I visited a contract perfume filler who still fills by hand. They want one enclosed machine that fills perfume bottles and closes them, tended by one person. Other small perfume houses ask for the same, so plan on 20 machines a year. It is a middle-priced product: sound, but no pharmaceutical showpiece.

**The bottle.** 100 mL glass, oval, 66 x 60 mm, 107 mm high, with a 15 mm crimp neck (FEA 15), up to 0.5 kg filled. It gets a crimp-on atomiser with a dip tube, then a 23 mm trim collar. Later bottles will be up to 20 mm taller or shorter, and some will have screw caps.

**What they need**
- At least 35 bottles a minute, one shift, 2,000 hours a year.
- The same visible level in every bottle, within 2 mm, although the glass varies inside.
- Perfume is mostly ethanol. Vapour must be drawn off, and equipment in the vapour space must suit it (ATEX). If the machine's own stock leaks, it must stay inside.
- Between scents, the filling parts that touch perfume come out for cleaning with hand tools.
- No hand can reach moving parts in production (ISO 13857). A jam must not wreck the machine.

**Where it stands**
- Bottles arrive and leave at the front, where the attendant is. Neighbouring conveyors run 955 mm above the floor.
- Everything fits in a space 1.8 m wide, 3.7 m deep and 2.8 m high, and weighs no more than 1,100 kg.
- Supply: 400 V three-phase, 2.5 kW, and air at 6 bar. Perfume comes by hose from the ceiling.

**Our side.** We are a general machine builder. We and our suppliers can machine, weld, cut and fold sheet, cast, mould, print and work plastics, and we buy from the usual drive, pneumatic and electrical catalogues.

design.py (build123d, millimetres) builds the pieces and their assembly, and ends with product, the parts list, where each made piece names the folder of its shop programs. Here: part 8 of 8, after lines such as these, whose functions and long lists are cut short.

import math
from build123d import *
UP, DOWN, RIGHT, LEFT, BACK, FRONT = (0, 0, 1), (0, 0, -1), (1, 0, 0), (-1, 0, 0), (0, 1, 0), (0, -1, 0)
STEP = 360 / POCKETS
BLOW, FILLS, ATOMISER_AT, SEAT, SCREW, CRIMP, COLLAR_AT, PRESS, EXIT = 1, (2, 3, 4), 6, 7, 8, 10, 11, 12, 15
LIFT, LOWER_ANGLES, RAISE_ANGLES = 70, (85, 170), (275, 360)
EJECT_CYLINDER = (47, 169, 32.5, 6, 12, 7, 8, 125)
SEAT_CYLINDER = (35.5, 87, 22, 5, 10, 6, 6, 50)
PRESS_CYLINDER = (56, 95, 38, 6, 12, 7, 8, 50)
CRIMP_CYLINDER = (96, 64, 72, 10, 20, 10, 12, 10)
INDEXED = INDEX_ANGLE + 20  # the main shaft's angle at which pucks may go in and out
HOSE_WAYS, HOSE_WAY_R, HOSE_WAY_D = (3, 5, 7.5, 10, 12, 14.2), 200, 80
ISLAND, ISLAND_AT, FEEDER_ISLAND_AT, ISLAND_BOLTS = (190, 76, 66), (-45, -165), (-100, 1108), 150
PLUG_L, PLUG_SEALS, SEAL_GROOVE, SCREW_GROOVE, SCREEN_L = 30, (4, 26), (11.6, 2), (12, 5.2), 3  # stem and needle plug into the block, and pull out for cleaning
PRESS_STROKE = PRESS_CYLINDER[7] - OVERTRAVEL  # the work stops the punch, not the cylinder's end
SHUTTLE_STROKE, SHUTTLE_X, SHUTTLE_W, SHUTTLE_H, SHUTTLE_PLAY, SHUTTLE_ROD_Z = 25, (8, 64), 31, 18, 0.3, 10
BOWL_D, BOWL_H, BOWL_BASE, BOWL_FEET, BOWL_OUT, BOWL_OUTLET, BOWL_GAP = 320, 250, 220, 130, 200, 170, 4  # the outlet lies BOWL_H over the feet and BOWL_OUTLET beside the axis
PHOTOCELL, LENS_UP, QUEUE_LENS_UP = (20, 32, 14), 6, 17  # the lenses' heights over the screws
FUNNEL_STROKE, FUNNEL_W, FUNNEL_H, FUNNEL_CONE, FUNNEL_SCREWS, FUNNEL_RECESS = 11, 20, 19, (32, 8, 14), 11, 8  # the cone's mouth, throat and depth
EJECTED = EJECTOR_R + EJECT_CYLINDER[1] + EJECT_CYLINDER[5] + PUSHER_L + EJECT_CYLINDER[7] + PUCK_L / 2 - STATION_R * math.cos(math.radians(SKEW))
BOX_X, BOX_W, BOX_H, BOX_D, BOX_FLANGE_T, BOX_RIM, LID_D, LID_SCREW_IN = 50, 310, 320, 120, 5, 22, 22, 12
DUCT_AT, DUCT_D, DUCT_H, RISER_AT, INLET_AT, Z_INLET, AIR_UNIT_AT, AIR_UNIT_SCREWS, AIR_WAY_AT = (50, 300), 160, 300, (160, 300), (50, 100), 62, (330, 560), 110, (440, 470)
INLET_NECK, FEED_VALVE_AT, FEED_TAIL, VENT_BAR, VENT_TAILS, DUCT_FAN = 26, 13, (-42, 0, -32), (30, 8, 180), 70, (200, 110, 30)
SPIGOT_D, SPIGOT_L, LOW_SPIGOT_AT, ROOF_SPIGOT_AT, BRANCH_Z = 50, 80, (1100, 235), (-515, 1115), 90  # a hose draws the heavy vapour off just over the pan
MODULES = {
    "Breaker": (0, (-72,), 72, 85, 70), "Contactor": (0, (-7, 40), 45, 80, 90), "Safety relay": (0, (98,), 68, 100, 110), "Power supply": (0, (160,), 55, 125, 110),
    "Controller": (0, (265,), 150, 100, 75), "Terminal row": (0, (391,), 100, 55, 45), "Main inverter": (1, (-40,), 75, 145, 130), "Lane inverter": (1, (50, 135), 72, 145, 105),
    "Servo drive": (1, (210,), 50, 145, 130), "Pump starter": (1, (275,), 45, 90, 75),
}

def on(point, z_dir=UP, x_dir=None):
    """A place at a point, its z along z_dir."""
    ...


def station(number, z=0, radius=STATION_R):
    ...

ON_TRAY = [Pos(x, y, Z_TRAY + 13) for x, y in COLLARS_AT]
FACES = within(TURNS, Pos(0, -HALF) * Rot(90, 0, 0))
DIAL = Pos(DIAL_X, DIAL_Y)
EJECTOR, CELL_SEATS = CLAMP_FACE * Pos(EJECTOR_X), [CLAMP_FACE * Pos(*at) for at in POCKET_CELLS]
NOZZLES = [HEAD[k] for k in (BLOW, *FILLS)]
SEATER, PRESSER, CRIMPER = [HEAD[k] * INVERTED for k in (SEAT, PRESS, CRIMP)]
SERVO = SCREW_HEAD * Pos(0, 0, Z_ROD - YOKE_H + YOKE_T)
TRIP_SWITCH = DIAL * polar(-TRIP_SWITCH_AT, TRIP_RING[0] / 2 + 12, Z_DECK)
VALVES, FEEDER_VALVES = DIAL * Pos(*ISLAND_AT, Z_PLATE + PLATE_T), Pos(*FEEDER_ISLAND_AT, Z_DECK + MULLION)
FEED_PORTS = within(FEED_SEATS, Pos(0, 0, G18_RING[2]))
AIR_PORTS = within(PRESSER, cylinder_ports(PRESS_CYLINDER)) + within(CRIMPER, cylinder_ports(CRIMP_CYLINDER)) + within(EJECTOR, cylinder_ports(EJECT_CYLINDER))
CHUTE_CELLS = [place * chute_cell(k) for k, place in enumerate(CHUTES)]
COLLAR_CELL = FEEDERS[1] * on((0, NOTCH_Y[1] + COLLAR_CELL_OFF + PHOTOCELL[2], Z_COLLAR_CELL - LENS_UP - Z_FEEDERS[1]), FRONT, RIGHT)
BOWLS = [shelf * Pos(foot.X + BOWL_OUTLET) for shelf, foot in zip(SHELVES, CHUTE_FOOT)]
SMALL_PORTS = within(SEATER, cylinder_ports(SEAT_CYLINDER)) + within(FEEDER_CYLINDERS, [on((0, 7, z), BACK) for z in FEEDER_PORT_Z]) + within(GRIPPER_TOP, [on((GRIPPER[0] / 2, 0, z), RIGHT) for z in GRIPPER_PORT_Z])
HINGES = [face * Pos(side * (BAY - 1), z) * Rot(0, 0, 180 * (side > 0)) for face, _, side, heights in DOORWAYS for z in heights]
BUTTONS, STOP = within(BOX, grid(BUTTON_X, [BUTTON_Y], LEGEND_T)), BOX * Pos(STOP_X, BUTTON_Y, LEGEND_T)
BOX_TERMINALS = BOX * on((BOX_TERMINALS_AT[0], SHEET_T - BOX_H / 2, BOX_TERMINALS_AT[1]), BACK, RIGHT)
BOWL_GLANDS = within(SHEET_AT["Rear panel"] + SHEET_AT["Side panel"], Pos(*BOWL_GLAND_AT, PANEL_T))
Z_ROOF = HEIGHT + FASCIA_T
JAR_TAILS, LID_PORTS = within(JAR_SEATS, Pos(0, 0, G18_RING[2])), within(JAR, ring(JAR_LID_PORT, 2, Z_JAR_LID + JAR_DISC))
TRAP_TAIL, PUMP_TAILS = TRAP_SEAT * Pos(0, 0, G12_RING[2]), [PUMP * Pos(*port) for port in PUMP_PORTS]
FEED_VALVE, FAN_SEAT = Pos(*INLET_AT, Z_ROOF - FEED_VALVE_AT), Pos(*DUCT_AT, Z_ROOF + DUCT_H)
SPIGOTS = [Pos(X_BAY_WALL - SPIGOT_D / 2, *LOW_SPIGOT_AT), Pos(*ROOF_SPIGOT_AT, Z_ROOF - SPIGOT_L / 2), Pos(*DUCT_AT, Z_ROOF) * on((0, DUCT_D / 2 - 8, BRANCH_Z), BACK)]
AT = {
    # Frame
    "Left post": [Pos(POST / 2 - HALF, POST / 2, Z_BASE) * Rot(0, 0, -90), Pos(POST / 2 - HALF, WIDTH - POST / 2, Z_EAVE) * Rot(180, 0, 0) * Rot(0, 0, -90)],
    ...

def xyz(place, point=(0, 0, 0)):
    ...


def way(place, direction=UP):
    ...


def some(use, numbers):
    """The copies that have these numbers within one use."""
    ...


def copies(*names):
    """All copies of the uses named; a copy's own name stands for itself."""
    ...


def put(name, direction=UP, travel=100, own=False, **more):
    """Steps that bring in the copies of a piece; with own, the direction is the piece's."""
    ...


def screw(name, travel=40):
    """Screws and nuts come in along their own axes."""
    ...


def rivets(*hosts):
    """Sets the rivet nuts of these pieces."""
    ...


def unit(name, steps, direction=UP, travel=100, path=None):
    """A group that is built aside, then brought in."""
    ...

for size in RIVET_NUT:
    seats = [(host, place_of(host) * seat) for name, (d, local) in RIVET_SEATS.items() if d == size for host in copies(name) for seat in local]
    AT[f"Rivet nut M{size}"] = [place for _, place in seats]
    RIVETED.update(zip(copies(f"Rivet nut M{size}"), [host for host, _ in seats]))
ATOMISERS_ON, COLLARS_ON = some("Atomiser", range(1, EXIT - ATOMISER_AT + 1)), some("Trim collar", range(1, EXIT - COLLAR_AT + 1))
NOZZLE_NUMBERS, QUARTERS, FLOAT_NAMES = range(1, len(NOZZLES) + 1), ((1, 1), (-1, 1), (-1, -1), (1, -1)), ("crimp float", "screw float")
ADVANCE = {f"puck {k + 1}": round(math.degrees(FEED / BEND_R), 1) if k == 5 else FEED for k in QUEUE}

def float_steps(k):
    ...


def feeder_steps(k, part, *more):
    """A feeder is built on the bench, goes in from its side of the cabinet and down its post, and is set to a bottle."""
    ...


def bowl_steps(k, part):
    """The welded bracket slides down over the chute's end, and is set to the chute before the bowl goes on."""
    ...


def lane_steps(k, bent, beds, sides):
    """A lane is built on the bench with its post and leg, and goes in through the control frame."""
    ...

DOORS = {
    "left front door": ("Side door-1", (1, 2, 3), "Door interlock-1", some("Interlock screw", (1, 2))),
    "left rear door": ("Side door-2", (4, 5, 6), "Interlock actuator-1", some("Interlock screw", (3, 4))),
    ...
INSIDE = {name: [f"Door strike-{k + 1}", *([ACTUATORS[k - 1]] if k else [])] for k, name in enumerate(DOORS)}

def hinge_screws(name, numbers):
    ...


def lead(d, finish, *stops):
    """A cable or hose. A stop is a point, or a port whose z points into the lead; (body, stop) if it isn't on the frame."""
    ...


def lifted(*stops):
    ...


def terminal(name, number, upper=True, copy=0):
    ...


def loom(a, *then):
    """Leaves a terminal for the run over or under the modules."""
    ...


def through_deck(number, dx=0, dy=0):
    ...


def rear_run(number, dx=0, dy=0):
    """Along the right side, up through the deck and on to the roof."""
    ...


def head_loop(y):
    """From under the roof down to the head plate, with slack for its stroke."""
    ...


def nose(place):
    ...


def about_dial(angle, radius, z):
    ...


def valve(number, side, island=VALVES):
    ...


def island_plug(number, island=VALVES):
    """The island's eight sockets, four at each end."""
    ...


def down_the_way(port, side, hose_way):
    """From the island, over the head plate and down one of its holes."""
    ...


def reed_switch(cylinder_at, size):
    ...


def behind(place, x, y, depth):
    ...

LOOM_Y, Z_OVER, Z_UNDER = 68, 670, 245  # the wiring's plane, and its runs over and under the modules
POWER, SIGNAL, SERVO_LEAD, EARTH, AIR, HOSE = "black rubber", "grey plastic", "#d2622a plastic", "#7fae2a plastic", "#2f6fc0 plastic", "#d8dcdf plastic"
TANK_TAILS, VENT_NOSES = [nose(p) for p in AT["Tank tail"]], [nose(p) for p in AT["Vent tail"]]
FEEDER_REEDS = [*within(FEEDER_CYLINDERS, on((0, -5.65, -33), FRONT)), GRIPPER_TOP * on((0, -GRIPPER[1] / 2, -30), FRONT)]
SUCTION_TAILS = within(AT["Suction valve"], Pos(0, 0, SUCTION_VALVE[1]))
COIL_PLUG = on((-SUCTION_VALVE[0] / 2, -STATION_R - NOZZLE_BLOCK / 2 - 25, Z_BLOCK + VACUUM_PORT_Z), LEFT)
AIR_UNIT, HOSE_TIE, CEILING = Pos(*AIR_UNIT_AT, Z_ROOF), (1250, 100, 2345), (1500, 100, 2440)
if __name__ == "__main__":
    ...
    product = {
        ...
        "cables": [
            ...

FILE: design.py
            # The island on the deck, its air and what it serves
            lead(6, SIGNAL, *loom(terminal("Controller", 8), (370, 90, 660)), *rear_run(4, 0.5, 2)[:-1], (465, 1055, 860), (380, 1100, 835), (100, 1108, 831), FEEDER_VALVES * on((ISLAND[0] / 2, 0, 16), RIGHT)),
            lead(6, AIR, *lifted(VALVES * on((ISLAND[0] / 2, 25, 16), RIGHT), (320, 495, 1650)), *head_loop(495)[:1:-1], (490, 940, 1960), (470, 1125, 1800), (460, 1135, 930), (380, 1133, 842), (100, 1133, 831),
                 FEEDER_VALVES * on((ISLAND[0] / 2, 25, 16), RIGHT)),
            *[lead(4, AIR, valve(0, side, FEEDER_VALVES), (-170, 1085 + 15 * side, 950), (-215 + 15 * side, 990, 1240), xyz(port, (0, 0, 55)), nose(port)) for side, port in zip((-1, 1), SMALL_PORTS[2:4])],
            *[lead(4, AIR, valve(1, side, FEEDER_VALVES), (-150, 1085 + 15 * side, 950), (-235, 900 + 10 * side, 1100), xyz(port, (0, 0, 55)), nose(port)) for side, port in zip((-1, 1), SMALL_PORTS[6:])],
            *[lead(4, AIR, valve(5, side, FEEDER_VALVES), (0, 1100 + 12 * side, 930), (380, 1040 + 10 * side, 1000), (480, 880 + 10 * side, 1160), xyz(port, (0, 0, 55)), nose(port)) for side, port in zip((-1, 1), SMALL_PORTS[4:6])],
            lead(4, SIGNAL, island_plug(0, FEEDER_VALVES), (-200, 1065, 930), (-240, 970, 1080), (-215, 880, 1125), xyz(FEEDER_REEDS[0], (0, 0, 30)), FEEDER_REEDS[0]),
            lead(4, SIGNAL, island_plug(2, FEEDER_VALVES), (-172, 1055, 930), (-130, 990, 1040), (-135, 915, 1110), xyz(FEEDER_REEDS[2], (0, 0, 30)), FEEDER_REEDS[2]),
            lead(4, SIGNAL, island_plug(7, FEEDER_VALVES), (30, 1125, 900), (400, 1020, 985), (480, 860, 1090), xyz(FEEDER_REEDS[1], (0, 0, 30)), FEEDER_REEDS[1]),
            lead(4, SIGNAL, island_plug(6, FEEDER_VALVES), (10, 1050, 860), (150, 850, 810), (240, 770, 830), (250, 720, 870), TRIP_SWITCH * Pos(0, 0, 50)),
            lead(4, SIGNAL, island_plug(0, FEEDER_VALVES), (-205, 1085, 940), (-210, 1080, 1250), xyz(CHUTE_CELLS[0], (0, 0, 55)), CHUTE_CELLS[0] * Pos(0, 0, 27)),
            lead(4, SIGNAL, island_plug(7, FEEDER_VALVES), (30, 1140, 920), (400, 1005, 990), (545, 850, 1130), xyz(CHUTE_CELLS[1], (0, 0, 60)), CHUTE_CELLS[1] * Pos(0, 0, 27)),
            lead(4, SIGNAL, island_plug(1, FEEDER_VALVES), (-230, 1120, 870), (-400, 900, 850), (-454, 735, 790), AT["Level probe"][1] * Pos(0, 0, 40)),
            lead(4, SIGNAL, island_plug(3, FEEDER_VALVES), (-190, 1136, 880), (-250, 1115, 885), (-500, 900, 860), (-530, 620, 800), (-510, 566, 745), AT["Return pump"][0] * on((-30, 0, 55), LEFT)),
            lead(4, SIGNAL, island_plug(4, FEEDER_VALVES), (-50, 1070, 900), (-400, 1100, 950), (-500, 1090, 1800), (-520, 700, 1950), (-505, 340, 1900), AT["Level probe"][0] * Pos(0, 0, 40)),
            lead(4, SIGNAL, island_plug(5, FEEDER_VALVES), (-50, 1140, 900), (-420, 1125, 960), (-480, 1110, 1820), (-380, 700, 1995), (-100, 180, 1900), (30, 110, 1905), FEED_VALVE * on((0, 0, -88), DOWN)),
            # Bowls
            *[lead(6, POWER, *loom(terminal("Terminal row", 9), (490, 100, 690 + 10 * k), (570, 230, 690 + 10 * k)), *run, *[gland * on((0, 0, z), DOWN) for z in (-15, 32)], xyz(gland, (20, 40, 70)),
                   xyz(feeder, (-10, BOWL_BASE / 2 + 45, -30)), feeder * on((0, BOWL_BASE / 2, 60), BACK))
              for k, (run, gland, feeder) in enumerate(zip((((570, 400, 692), (570, 980, 700), (540, 1135, 700), (400, 1140, 690), (30, 1140, 655), (-85, 1150, 643)), ((570, 400, 702), (560, 600, 700), (540, 690, 665))), BOWL_GLANDS, BOWLS))],
            # Conduit to the control box, and the wires in it
            lead(20, POWER, terminal("Terminal row", 2), (345, 100, 625), (200, 100, 660), (100, 100, 680), *through_deck(0, 3), (80, 88, 873), (78, 35, 895), (74, -50, 876), (70, -170, 852), (75, -440, 850), (62, -535, 930), (25, -545, 1030), (-4, -542, 1140), (-15, -540, 1260), (-15, -540, 1330),
                 (20, -528, 1400), (75, -515, 1390), BOX_TERMINALS * Pos(-25, 0, 22)),
            *[lead(4, SIGNAL, BOX_TERMINALS * Pos(10 * k, 0, 22), (BOX_X + 60 + 10 * k, -505, 1380), (p.position.X + 20, -508, 1375), behind(p, 7.5, 14, 50)) for k, p in enumerate([*BUTTONS, STOP])],
            lead(6, SIGNAL, BOX_TERMINALS * Pos(40, 0, 22), (BOX_X + 110, -510, 1420), behind(AT["Touch panel"][0], 70, -30, 45)),
            lead(5, SIGNAL, behind(AT["Socket back"][0], 0, 0, 36), (BOX_X - 85, -525, 1410), behind(AT["Touch panel"][0], -60, -30, 45)),
            # Trunk, servo cable and air to the head plate
            lead(22, POWER, terminal("Terminal row", 8), (440, 110, 625), *rear_run(3)[1:], (505, 1070, 1850), *head_loop(445), *lifted((320, 445, 1642), VALVES * on((ISLAND[0] / 2, 0, 16), RIGHT))),
            lead(9, SERVO_LEAD, *loom(terminal("Servo drive", 3, False), (440, 90, Z_UNDER + 25), (520, 110, 450)), *rear_run(4, -6, -6)[1:], (500, 1030, 1850), *head_loop(470),
                 *lifted((300, 490, 1645), (200, 700, 1690), about_dial(180, HOSE_WAY_R, 1660), about_dial(180, HOSE_WAY_R, 1560), about_dial(203, 290, 1430)), ("screw float", SERVO * on((-46, 0, 145), LEFT))),
            lead(10, AIR, AIR_UNIT * on((45, 0, 107), RIGHT), (425, 520, 2140), (435, 472, 2075), (435, 472, 2025), *head_loop(420)[3:], *lifted((320, 420, 1640), VALVES * on((ISLAND[0] / 2, -25, 16), RIGHT))),
            *[lead(6, AIR, *down_the_way(valve(number, side), side, hose_way), *lifted([*xyz(port, (0, 0, 70))[:2], port.position.Z + 50]), (body, nose(port)))
              for number, hose_way, body, ports in ((1, 7.5, "head lift", SMALL_PORTS[:2]), (3, 10, "crimp float", AIR_PORTS[2:4]), (4, 12, "head lift", AIR_PORTS[:2])) for side, port in zip((-1, 1), ports)],
            *[lead(6, AIR, *down_the_way(valve(5, side), side, 14.2), ("head lift", about_dial(335 + 4 * side, 230, 1400)), about_dial(320 + 8 * side, 200, 1230), xyz(port, (0, 0, 100)), nose(port)) for side, port in zip((-1, 1), AIR_PORTS[4:])],
            lead(6, AIR, *lifted(valve(0, -1), about_dial(40, 240, 1740), about_dial(45, 340, 1690), about_dial(43, 395, 1560), about_dial(37, 400, 1455), nose(FEED_PORTS[0]))),

            # Reed switches, and suction valves
            *[lead(4, SIGNAL, *down_the_way(island_plug(number), 2.5, hose_way), *lifted([*xyz(end, (0, 0, 35))[:2], 1470], xyz(end, (0, 0, 35))), (body, end)) for number, hose_way, body, end in (
                (3, 7.5, "head lift", reed_switch(SEATER, SEAT_CYLINDER)), (5, 10, "crimp float", reed_switch(CRIMPER, CRIMP_CYLINDER)), (7, 12, "head lift", reed_switch(PRESSER, PRESS_CYLINDER)))],
            *[lead(4, SIGNAL, *down_the_way(island_plug(4), -2.5 - 0.5 * k, 14.2), ("head lift", about_dial(335, 170, 1450)), about_dial(20 + 20 * k, 150, 1250), xyz(cell, (0, 70, 7)), cell * on((0, 16, 7), BACK)) for k, cell in enumerate(AT["Pocket photocell"])],
            lead(4, SIGNAL, *down_the_way(island_plug(6), 2.5, 14.2), ("head lift", about_dial(328, 230, 1400)), about_dial(318, 190, 1230), xyz(reed_switch(EJECTOR, EJECT_CYLINDER), (0, 0, 40)), reed_switch(EJECTOR, EJECT_CYLINDER)),
            lead(4, SIGNAL, *down_the_way(island_plug(7), -2.5, 12), ("head lift", about_dial(275, 190, 1400)), about_dial(278, 170, 1200), about_dial(272, 235, 1075), COLLAR_CELL * on((-PHOTOCELL[0] / 2, 0, 7), LEFT)),
            *[lead(4, SIGNAL, *down_the_way(island_plug(k), k - 1, 3), *lifted(about_dial(STEP * (number + 1), 270, 1500), about_dial(STEP * (number + 1), 350, 1410), DIAL * station(number, 0, 0) * COIL_PLUG)) for k, number in enumerate(FILLS)],
            # Perfume and vacuum; each suction hose hangs in a loop that takes up the heads' stroke
            lead(12, HOSE, TANK_TAILS[0], (-325, 570, 790), (-275, 350, 880), (-255, 335, 1030), (-255, 345, 1250), *lifted((-250, 385, 1410), nose(FEED_PORTS[1]))),
            lead(12, HOSE, TANK_TAILS[1], (-400, 650, 850), (-500, 480, 1060), (-445, 420, 1165), (-341, 430, 1215), *lifted((-325, 490, 1390), nose(FEED_PORTS[2]))),
            lead(12, HOSE, TANK_TAILS[2], (-410, 730, 850), (-440, 740, 1150), *lifted((-350, 725, 1400), nose(FEED_PORTS[3]))),
            *[lead(12, HOSE, *lifted(nose(port), about_dial(angle, 432, 1355)), about_dial(angle + turn / 3, 445, 1300), about_dial(angle + turn, 480, 1270), about_dial(angle + 2 * turn, 505, 1320),
                   [*xyz(tail, (0, 0, 70))[:2], 1530], nose(tail)) for port, tail, angle, turn in zip(SUCTION_TAILS, JAR_TAILS, [STEP * (k + 0.5) for k in FILLS], (3, -3, -5))],
            lead(22, HOSE, nose(TRAP_TAIL), (-335, 300, 1310), (-312, 300, 1230), (-327, 300, 1078), (-372, 300, 981), (-424, 305, 958), (-480, 340, 990), (-490, 450, 980), (-450, 545, 890), AT["Return pump"][0] * Pos(0, 0, 110)),
            lead(12, HOSE, LID_PORTS[0] * Pos(0, 0, 80), (-365, 280, 1925), (-100, 200, 1965), (440, 150, 1950), (535, 110, 1800), (535, 115, 1150), nose(PUMP_TAILS[0])),
            lead(22, HOSE, FEED_VALVE * on(FEED_TAIL, LEFT), (-100, 110, 1995), (-300, 160, 1950), (-480, 190, 1895), (-545, 380, 1815), (-550, 600, 1500), (-520, 660, 850), nose(AT["Float valve"][0])),
            # The pump's exhaust and the tank's vent end in the fan's duct.
            lead(12, HOSE, nose(PUMP_TAILS[1]), (535, 170, 1150), (535, 180, 1800), (430, 230, 1935), (140, 295, 1945), VENT_NOSES[1]),
            lead(12, HOSE, VENT_NOSES[0], (-450, 680, 900), (-520, 760, 1200), (-500, 740, 1850), (-300, 500, 1960), (-40, 320, 1945), VENT_NOSES[2]),
            # The low extraction: from over the pan, through the roof, to the duct's branch
            lead(SPIGOT_D, HOSE, SPIGOTS[0] * Pos(0, 0, SPIGOT_L), (-340, 1105, 540), (-490, 1115, 760), (-545, 1120, 1050), (-545, 1120, 1650), SPIGOTS[1] * Rot(180, 0, 0)),
            lead(SPIGOT_D, HOSE, SPIGOTS[1] * Pos(0, 0, SPIGOT_L), (-465, 1075, 2235), (-320, 960, 2285), (-60, 720, 2190), SPIGOTS[2] * Pos(0, 0, SPIGOT_L)),
            # Perfume, air and exhaust come from the ceiling.
            lead(26, HOSE, on((INLET_AT[0] + 106, INLET_AT[1], Z_ROOF + Z_INLET), RIGHT), (345, 100, 2150), (615, 100, 2190), (970, 100, 2265), HOSE_TIE, on(CEILING, (-1, 0, -0.4))),
            lead(19, HOSE, AIR_UNIT * on((-45, 0, 107), LEFT), (210, 450, 2130), (230, 100, 2066), (300, -5, 2068), (377, -25, 2009), (452, -25, 1961), (592, -22, 1949), (726, -22, 1978), (841, -15, 2069), (1075, 50, 2225), (1250, 76, 2345), on((1500, 76, 2455), (-1, 0, -0.4))),
            lead(19, HOSE, AIR_UNIT * on((0, -22, 107), FRONT), (300, 400, 2120), (265, 100, 2066), (330, -12, 2062), (399, -45, 1959), (451, -40, 1885), (528, -25, 1866), (638, -25, 1915), (758, -42, 2005), (1075, 40, 2205), (1250, 84, 2323), on((1500, 84, 2418), (-1, 0, -0.4))),
        ],
        "order": [
            # The frame is welded in a jig.
            *put("Sill-1"), *put(["Left post-1", "Door post-1"]), *put(["Sill-2", "Sill-4"]), *put("Foot rail"), *put(["Left post-2", "Rear post-1"]), *put("Sill-3"),
            *put("Foot boss", DOWN, 40), *put(["Stile", "Plate post", "Rocker post"]), *put("Post sleeve", BACK), *put("Bay wall", UP, 700), *put("Waist rail"), *put("Deck rail"), *put("Cross rail"), *put(["Mullion", "Side mullion"]),
            *put("Fascia-1", FRONT), *put("Roof beam", BACK), *[step for fascia in copies("Fascia")[1:] for step in put(fascia, FRONT, own=True)],
            *put("Base sheet", DOWN, 30), *put("Tab", UP, 40, own=True), *put("Weld stud-1", BACK), *screw("Stud nut-1"), *screw("Door magnet"), *put(["Top switch", "Door switch"], UP, 40, own=True), *screw("Door switch screw"),
            *rivets("Left post", "Door post", "Rear post", "Deck rail", "Plate post", "Mullion", "Side mullion", "Fascia"),
            *[step for k in (1, 2, 3, 4) for step in unit(f"foot {k}", [*put(f"Foot-{k}"), *put(f"Foot nut-{k}")], DOWN, 30)],
            # Deck and main drive
            *put("Deck", LEFT, 1300), *screw("Deck screw"), *[{"put": [c], "path": [[0, 0, 35], [0, y, 0]]} for c, y in zip(copies("Long rim"), (60, -60))], *put("Side rim"), *put("Drip lip", LEFT),
            *put("Diamond pin", DOWN), *unit("indexer", [*put(["Indexer case", "Indexer cam", "Indexer turret"]), *put("Short key", UP, 10), *put("Lift cam", LEFT, 90), *put("Cam washer", LEFT), *screw("Cam screw")], path=[[0, 0, -120], [900, 0, 0]]),
            *put("Indexer dowel"), *screw("Indexer screw"), *put("Long key", UP, 10), *put(["Main gear motor-1", "Main gear output-1"], RIGHT, 400),
            *screw(some("Main motor bolt", (2, 4)), 400), {"put": some("Main motor bolt", (1, 3)), "path": [[30, 0, 0], [0, 0, -300]]},
            *put("Encoder", RIGHT), *screw("Encoder screw"),
            *put("Stand post"), {"put": copies("Stand screw"), "path": [[0, 0, -100], [200, 0, 0]]}, *put("Deck gland"), *[step for c in copies("Deck gland nut") for step in put(c, DOWN, 60)], *put("Island spacer"), *put("Valve island-2"), *screw("Deck island screw", 80),
            # Table and dial
            *put("Deck collar"), *screw("Deck collar screw"), *put("Trip switch"), *screw("Trip switch screw"), *put("Pillar"), *put("Table dowel"),
            *unit("centre tube", [*put("Centre tube"), *put("Tube flange", DOWN), *put("Column bush", own=True), *put("Column liner", own=True), *put("Column wiper", own=True)], UP, 1400), *screw("Tube screw"),
            *unit("table", [*put("Table"), *put("Stay post"), *screw("Stay screw", 50), *put("Anvil"), *screw("Anvil screw"), *put(["Atomiser post", "Collar post"]), *screw("Feeder post screw", 50)], UP, 1200), *screw("Table screw", 160),
            *put("Hub dowel-1"), *put("Overload clutch", UP, 1300), *screw("Clutch screw", 60), *put("Hub dowel-2"), *put("Dial hub", UP, 1300), *screw(some("Hub screw", range(1, 7))),
            *put("Hub dowel-3"), *put("Dial", UP, 1200), *screw(some("Hub screw", range(7, 13))),
            *put("Pocket segment", UP, 1200), *put("Pocket sleeve"), *screw("Pocket screw"), *[step for guide in copies("Outer guide") for step in put(guide)], *put("Guide sleeve"), *screw("Guide screw", 60),
            *unit("ejector", [*put("Ejector clamp-1"), *put(["Ejector cylinder-1", "Ejector rod-1"], own=True), *screw("Ejector screw", 70), *put("Pusher", own=True), *screw("Pusher screw", 70),
                              *put("Cell bracket", own=True), *put("Pocket photocell", own=True), *screw(["Puck cell screw", "Bottle cell screw"], 70)], way(EJECTOR), 100),
            *put("Ejector clamp-2", FRONT, own=True), *screw("Ejector clamp screw", 100),
            # The dial is loaded, so that the heads can be set to its bottles.
            *put(some("Puck", range(1, EXIT + 1)), UP, 1200), *put(some("Bottle", range(1, EXIT + 1)), UP, 1200), *put(ATOMISERS_ON, UP, 1200), *put(COLLARS_ON, UP, 1200),
            # Feeders
            *feeder_steps(1, "Atomiser", *put(["Gripper", "Gripper finger"], DOWN), *screw("Gripper screw", 70), *put(["Inner funnel", "Outer funnel"], DOWN), *screw("Funnel screw"), *screw(some("Small air fitting", (7, 8)))),
            *feeder_steps(2, "Collar", *put("Collar photocell", DOWN), *screw("Collar cell screw")),
            # Column and rocker
            *put("Column", UP, 1600), *put("Lift spring", DOWN, 260), *put("Column foot", DOWN),
            *unit("rocker", [
                *put("Rocker shaft"), *put("Lift arm", RIGHT, 120), *put("Cam arm", LEFT, 120), *put(["Pillow block-2", "Pillow ring-2"], RIGHT), *put(["Pillow block-1", "Pillow ring-1"], LEFT),
                *screw("Pillow set screw"), *screw("Cam follower"), *screw("Follower nut")], path=[[0, 0, -155], [0, -20, 0], [1000, 0, 0]]),
            *screw("Pillow bolt", 105), *screw("Pillow nut"),
            # Head plate and heads. Studs, nuts and screws on what moves go in with thread locker, and pipe threads with sealant.
            *put("Column hub"), *screw("Column screw"),
            *unit("head plate", [
                *put("Head plate"), *put("Head clamp"), *screw("Clamp foot screw", 50), *unit("stay guide", [*put("Stay block"), *put("Stay bush")], DOWN), *screw("Stay block screw", 50), *put("Valve island-1"), *screw("Island screw", 60),
                *[step for k in NOZZLE_NUMBERS for step in unit(f"nozzle {k}", [
                    *put(f"Nozzle rod-{k}"), *put(f"Nozzle block-{k}", DOWN), *put(f"Rod collar-{k}", UP, 340),
                    *unit(f"needle {k}", [*put(f"Needle hub-{k}"), *put(f"Needle-{k}", DOWN), *(put(f"Drip screen-{k - 1}", DOWN) if k > 1 else []), *put(f"Plug seal-{3 * k - 1}", DOWN, 320), *put(f"Plug seal-{3 * k}")], DOWN),
                    *unit(f"stem {k}", [*put(f"Nozzle stem-{k}"), *put(f"Suction tube-{k}", DOWN), *put(f"Bell-{k}", UP, 320), *put(f"Bell spring-{k}", UP, 120), *put(f"Plug seal-{3 * k - 2}")], DOWN, 300),
                    *screw(some("Plug screw", (2 * k - 1, 2 * k))),
                    *screw(f"Port ring-{k}"), *screw(["Air fitting-1", "Dust filter-1"] if k == 1 else [f"Nozzle tail-{k - 1}", f"Suction valve-{k - 1}"]),
                    *(unit(f"seal washer {k}", [*put(f"Seal washer-{k}"), *put(f"Tube seal-{k - 1}", UP, 20)], DOWN, 260) if k > 1 else put("Seal washer-1", DOWN, 260)),
                    *[step for name in ("Mouth seal", "Bell nose") for step in put(f"{name}-{k}", DOWN, 260)],
                ], DOWN, 260)],
                *[step for k, (name, tool, fittings) in enumerate((("Seat", "Seat punch", some("Small air fitting", (1, 2))), ("Press", "Punch", some("Air fitting", (2, 3))))) for step in unit(f"press {k + 1}", [
                    *put([f"{name} cylinder", f"{name} rod"]), *put(f"{name} adaptor"), *screw(f"{name} adaptor screw"), *put(f"Tool rod-{k + 1}"), *put(tool, DOWN), *screw(f"{tool} screw", 130), *screw(fittings),
                ], DOWN, 260)],
                *unit("crimp head", [
                    *put(["Crimp cylinder-1", "Crimp rod-1"]), *put("Crimp adaptor"), *screw("Crimp adaptor screw", 50), *put("Crimp sleeve", DOWN), *put("Crimp housing", DOWN, 210), *screw("Crimp screw"), *float_steps(1),
                    *put("Ring nut", DOWN), *put("Closing ring", DOWN),
                    *unit("collet", [*put("Collet"), *unit("core", [*put("Crimp core"), *put("Core nut"), *put("Core holder")], UP, 150)], DOWN, 150), *put("Cross pin", UP, 70, own=True), *screw(some("Air fitting", (4, 5)))], DOWN, 260),
                *unit("screw head", [
                    *put("Spindle yoke"), {"put": ["Spindle motor-1", "Spindle shaft-1"], "path": [[0, 0, 32], way(SERVO, (0, -120, 0))]}, *screw("Spindle motor screw"), *float_steps(2), *screw("Yoke nut", 20),
                    *put("Chuck", DOWN), *screw("Chuck set screw"), *put("Chuck liner", DOWN)], DOWN, 260),
                *screw("Pinch screw"), *put(copies("Rod collar")[len(NOZZLES):], UP, 160),
            ], UP, 1000),
            *screw("Head plate screw", 50), *put("Stay rod", UP, 600), *screw(some("Air fitting", (6, 7))),
            # Electrics, tank and roof
            *unit("electrical plate", [*put("Mounting plate"), *rivets("Mounting plate"), *put("Top hat rail", FRONT), *screw("Top hat screw"), *screw("Earth stud"), *screw("Earth nut"),
                                       *[step for c in copies(*MODULES) for step in put(c, RIGHT, 600)]], path=[[0, -14.5, 0], [800, 0, 0]]), *screw("Mounting plate screw"),
            *put("Stand bar", UP, 800), *screw("Stand bar screw"), *put("Vacuum pump"), *screw("Vacuum pump screw"), *screw("Pump tail"),
            {"put": ["Floor pan-1"], "path": [[0, 0, 40], [-400, 0, 0]]}, *put("Vapour spigot-1", LEFT),
            *unit("tank", [*put("Tank shell"), *put("Tank foot", DOWN), *put("Tank leg", DOWN), *screw("Drain valve"), *unit("tank lid", [
                *put("Tank lid"), *put(["Dip tube", "Lid pin"], DOWN), *put("Lid gasket", DOWN, 400), *screw(["Tank tail", "Vent tail-1", "Return pump", "Level probe-2"], 80), *put("Float valve", DOWN)], UP, 400)], path=[[0, 0, 75], [-500, 0, 0]]),
            *unit("roof", [*put("Roof"), *put(["Vapour duct", "Hose riser"]), *put(some("Vapour spigot", (2, 3)), own=True), *rivets("Roof"), *put("Inlet valve"), *put("Inlet nut", DOWN), *put("Feed valve", DOWN), *put("Vent bar", DOWN), *screw(some("Vent tail", (2, 3))),
                           *put("Air unit"), *screw("Air unit screw"), *put("Roof grommet"), *put("Duct fan")], UP, 120), *screw("Roof screw"),
            *unit("vacuum jar", [
                *put("Jar base"), *put("Trap gasket", DOWN), *put("Jar trap", DOWN), *screw("Trap screw", 50), *put("Jar rod"), *put("Jar seal-1", UP, 400), *put("Lower glass", UP, 400), *put("Jar seal-2", UP, 400), *put("Jar ring", UP, 400), *put("Jar seal-3", UP, 400),
                *put("Upper glass", UP, 400), *put("Jar seal-4"), *put("Jar lid"), *put("Rod seal"), *put("Jar hanger"), *screw(["Jar port ring", "Drain ring"]), *screw(["Jar tail", "Drain tail"]), *screw(["Overflow trap", "Level probe-1"], 80)], path=[[0, 0, -200], [-400, 0, 0]]), *screw("Hanger screw"),
            # Control frame and box
            *unit("control frame", [*put("Tray rail"), *put("Tray bar"), *put("Drip tray"), *put("Strap", BACK), *put(["Left upright", "Right upright"]), *put("Top bar"), *put("Bar sleeve"), *put("Cover tab")], FRONT),
            *screw("Strap screw"), *put("Tunnel cover"), *screw("Cover screw"),
            *unit("control box", [
                *put("Control box"), *put("Box bar", BACK, 160), *put("Box flange", BACK), *put("Rating plate", LEFT), *put(["Touch panel-1", "Touch screen-1"], FRONT), *screw("Touch panel screw", 10), *put(["Legend plate", "Stop disc-1"], FRONT),
                *put(["Button bezel", "Red button", "Green button", "Amber button", "Stop collar-1", "Stop mushroom-1"], FRONT), *put(["Button contacts", "Stop contacts-1"], BACK, 160),
                *put("Service socket", LEFT), {"put": ["Socket back-1"], "path": [[30, 0, 0], [0, 160, 0]]}, *put("Box grommet", DOWN),
                {"put": ["Box terminals-1"], "path": [[0, 0, 25], [0, 160, 0]]}, *screw("Box terminal screw")]),
            *screw("Box bolt", 50), *put("Box gasket", BACK), *put("Lid spacer", BACK), *unit("box lid", [*put("Box lid"), *screw(["Lid edge screw", "Lid edge nut"], 10)], BACK), *screw("Lid screw"),
            # Lanes
            *lane_steps(1, True, ["Bent bed-1", "Long bed-1"], ["Infeed left side-1", "Infeed right side-1"]),
            *lane_steps(2, False, copies("Straight bed"), copies("Outfeed left side", "Outfeed right side")),
            *[{"put": [c], "path": [[0, 0, 42], [aside, 0, 0], [0, -800, 0], [0, 0, -900]]} for c, aside in zip(copies("Lane foot screw"), (-50, -20, 12) * 2)],
            {"put": some("Rail bracket", (1, 2, 3)), "path": [[0, 0, 130], [-70, 0, 0], [0, -1700, 0]]}, *screw(some("Bracket screw", range(1, 7)), 52), *put("Guide rail", UP, 30), {"put": copies("Guide clip"), "path": [[0, 0, 30], [0, 10, 0]]}, *screw("Rail screw"),
            *put("Parts tray", DOWN), *screw("Tray screw"), *put("Parts cup", UP, 900), *put(copies("Trim collar")[-len(ON_TRAY):], UP, 900),
            *put("Infeed chain", in_place="wound"), *put("Outfeed chain", in_place="wound"),
            *unit("drive guard", [*put("Drive guard"), *rivets("Drive guard")], DOWN, 120), *screw("Guard screw"),
            *[step for name in ("Infeed cover", "Outfeed cover") for step in unit(name.lower(), [*put(name), *rivets(name)], FRONT, 120)], *screw("Lane cover screw"), *put("End stop"), *screw("End stop screw", 50),
            *[{"put": copies(name)[EXIT:], "path": [[0, 0, 60], [0, -2100, 0]]} for name in ("Puck", "Bottle")],
            # Panels, panes and doors
            *unit("switch panel", [*put("Switch panel"), *put("Weld stud-2", BACK), *screw("Stud nut-2"), *put(["Isolator plate", "Isolator knob"], FRONT), *put("Isolator contacts", BACK), *put("Filter fan", FRONT), *screw("Fan screw")], FRONT),
            *unit("rear panel", [*put("Rear panel"), *put(["Mains gland", "Bowl gland-1"], BACK), *put(["Gland nut", "Bowl gland nut-1"], FRONT)], BACK),
            *unit("side panel", [*put("Side panel"), *put("Bowl gland-2", RIGHT), *put("Bowl gland nut-2", LEFT)], RIGHT),
            *[step for k, name in ((2, "Collar pane"), (3, "Atomiser pane")) for step in unit(name.lower(), [
                *put(name), *put(f"Stop disc-{k}", own=True), *put([f"Stop collar-{k}", f"Stop mushroom-{k}"], own=True), *put(f"Stop contacts-{k}", DOWN, own=True),
            ], way(FACES[k - 1]), 200)],
            *[step for name in ("Bay panel", "Corner panel", "Left pane", "Middle pane") for step in put(name, UP, 60, own=True)],
            *screw("Panel screw"), *screw("Pane screw"), *bowl_steps(1, "Atomiser"), *bowl_steps(2, "Collar"),
            *[step for k, (name, (pane, numbers, fitting, screws)) in enumerate(DOORS.items()) for step in unit(name, [
                *put(pane), *put(some("Hinge door leaf", numbers) + some("Hinge post leaf", numbers), own=True), *screw(hinge_screws("Hinge door screw", numbers)), *put(fitting, own=True), *screw(screws),
                *put(INSIDE[name], tuple(way(HINGES[numbers[0] - 1], DOWN))), *screw(hinge_screws("Strike screw", [k + 1])),
            ], way(HINGES[numbers[0] - 1]))],
            *screw("Hinge post screw"),
        ],
        # The table's dowel holes are reamed through table and deck, clamped on each other.
        "tolerances": {"together": [["Deck", "Table"]]},
        "show": [
            {"move": {"main shaft": INDEXED, "infeed": 350, "outfeed": 350}, "seconds": 1.4, "steady": True},
            {"move": {"main shaft": LOWER_ANGLES[1] + 5, "infeed": 600, "outfeed": 600, **ADVANCE, "inner funnel": FUNNEL_STROKE, "outer funnel": FUNNEL_STROKE,
                      "atomiser feed": SHUTTLE_STROKE, "collar feed": SHUTTLE_STROKE}, "seconds": 1, "steady": True},
            {"move": {"main shaft": 230, "infeed": 950, "outfeed": 950, "atomiser seating": PRESS_STROKE - 0.05, "collar press": PRESS_STROKE - 0.05, "crimp": CRIMP_CYLINDER[7], "screw spindle": 720,
                      "ejector": EJECT_CYLINDER[7], "exit puck": round(EJECTED, 1)}, "seconds": 1.4},
            {"move": {"main shaft": RAISE_ANGLES[0], "infeed": 1200, "outfeed": 1200, "atomiser seating": 0, "collar press": 0, "crimp": 0, "screw spindle": 1080, "ejector": 0,
                      "inner funnel": 0, "outer funnel": 0, "atomiser feed": 0, "collar feed": 0}, "seconds": 1},
            {"move": {"main shaft": 360, "infeed": 1500, "outfeed": 1500}, "seconds": 1.2, "steady": True},
        ],
        "spec": {
            "grams": 800000,
            "volts": 400, "watts": 2500,
            "flows": [{"of": "perfume in ethanol", "bar": 0.5, "in": xyz(port, (0, 0, 18)), "out": xyz(needle, (0, 0, SCREEN_L + 2)), "bore": 4} for port, needle in zip(FEED_PORTS[1:], AT["Needle"][1:])],
        },
    }
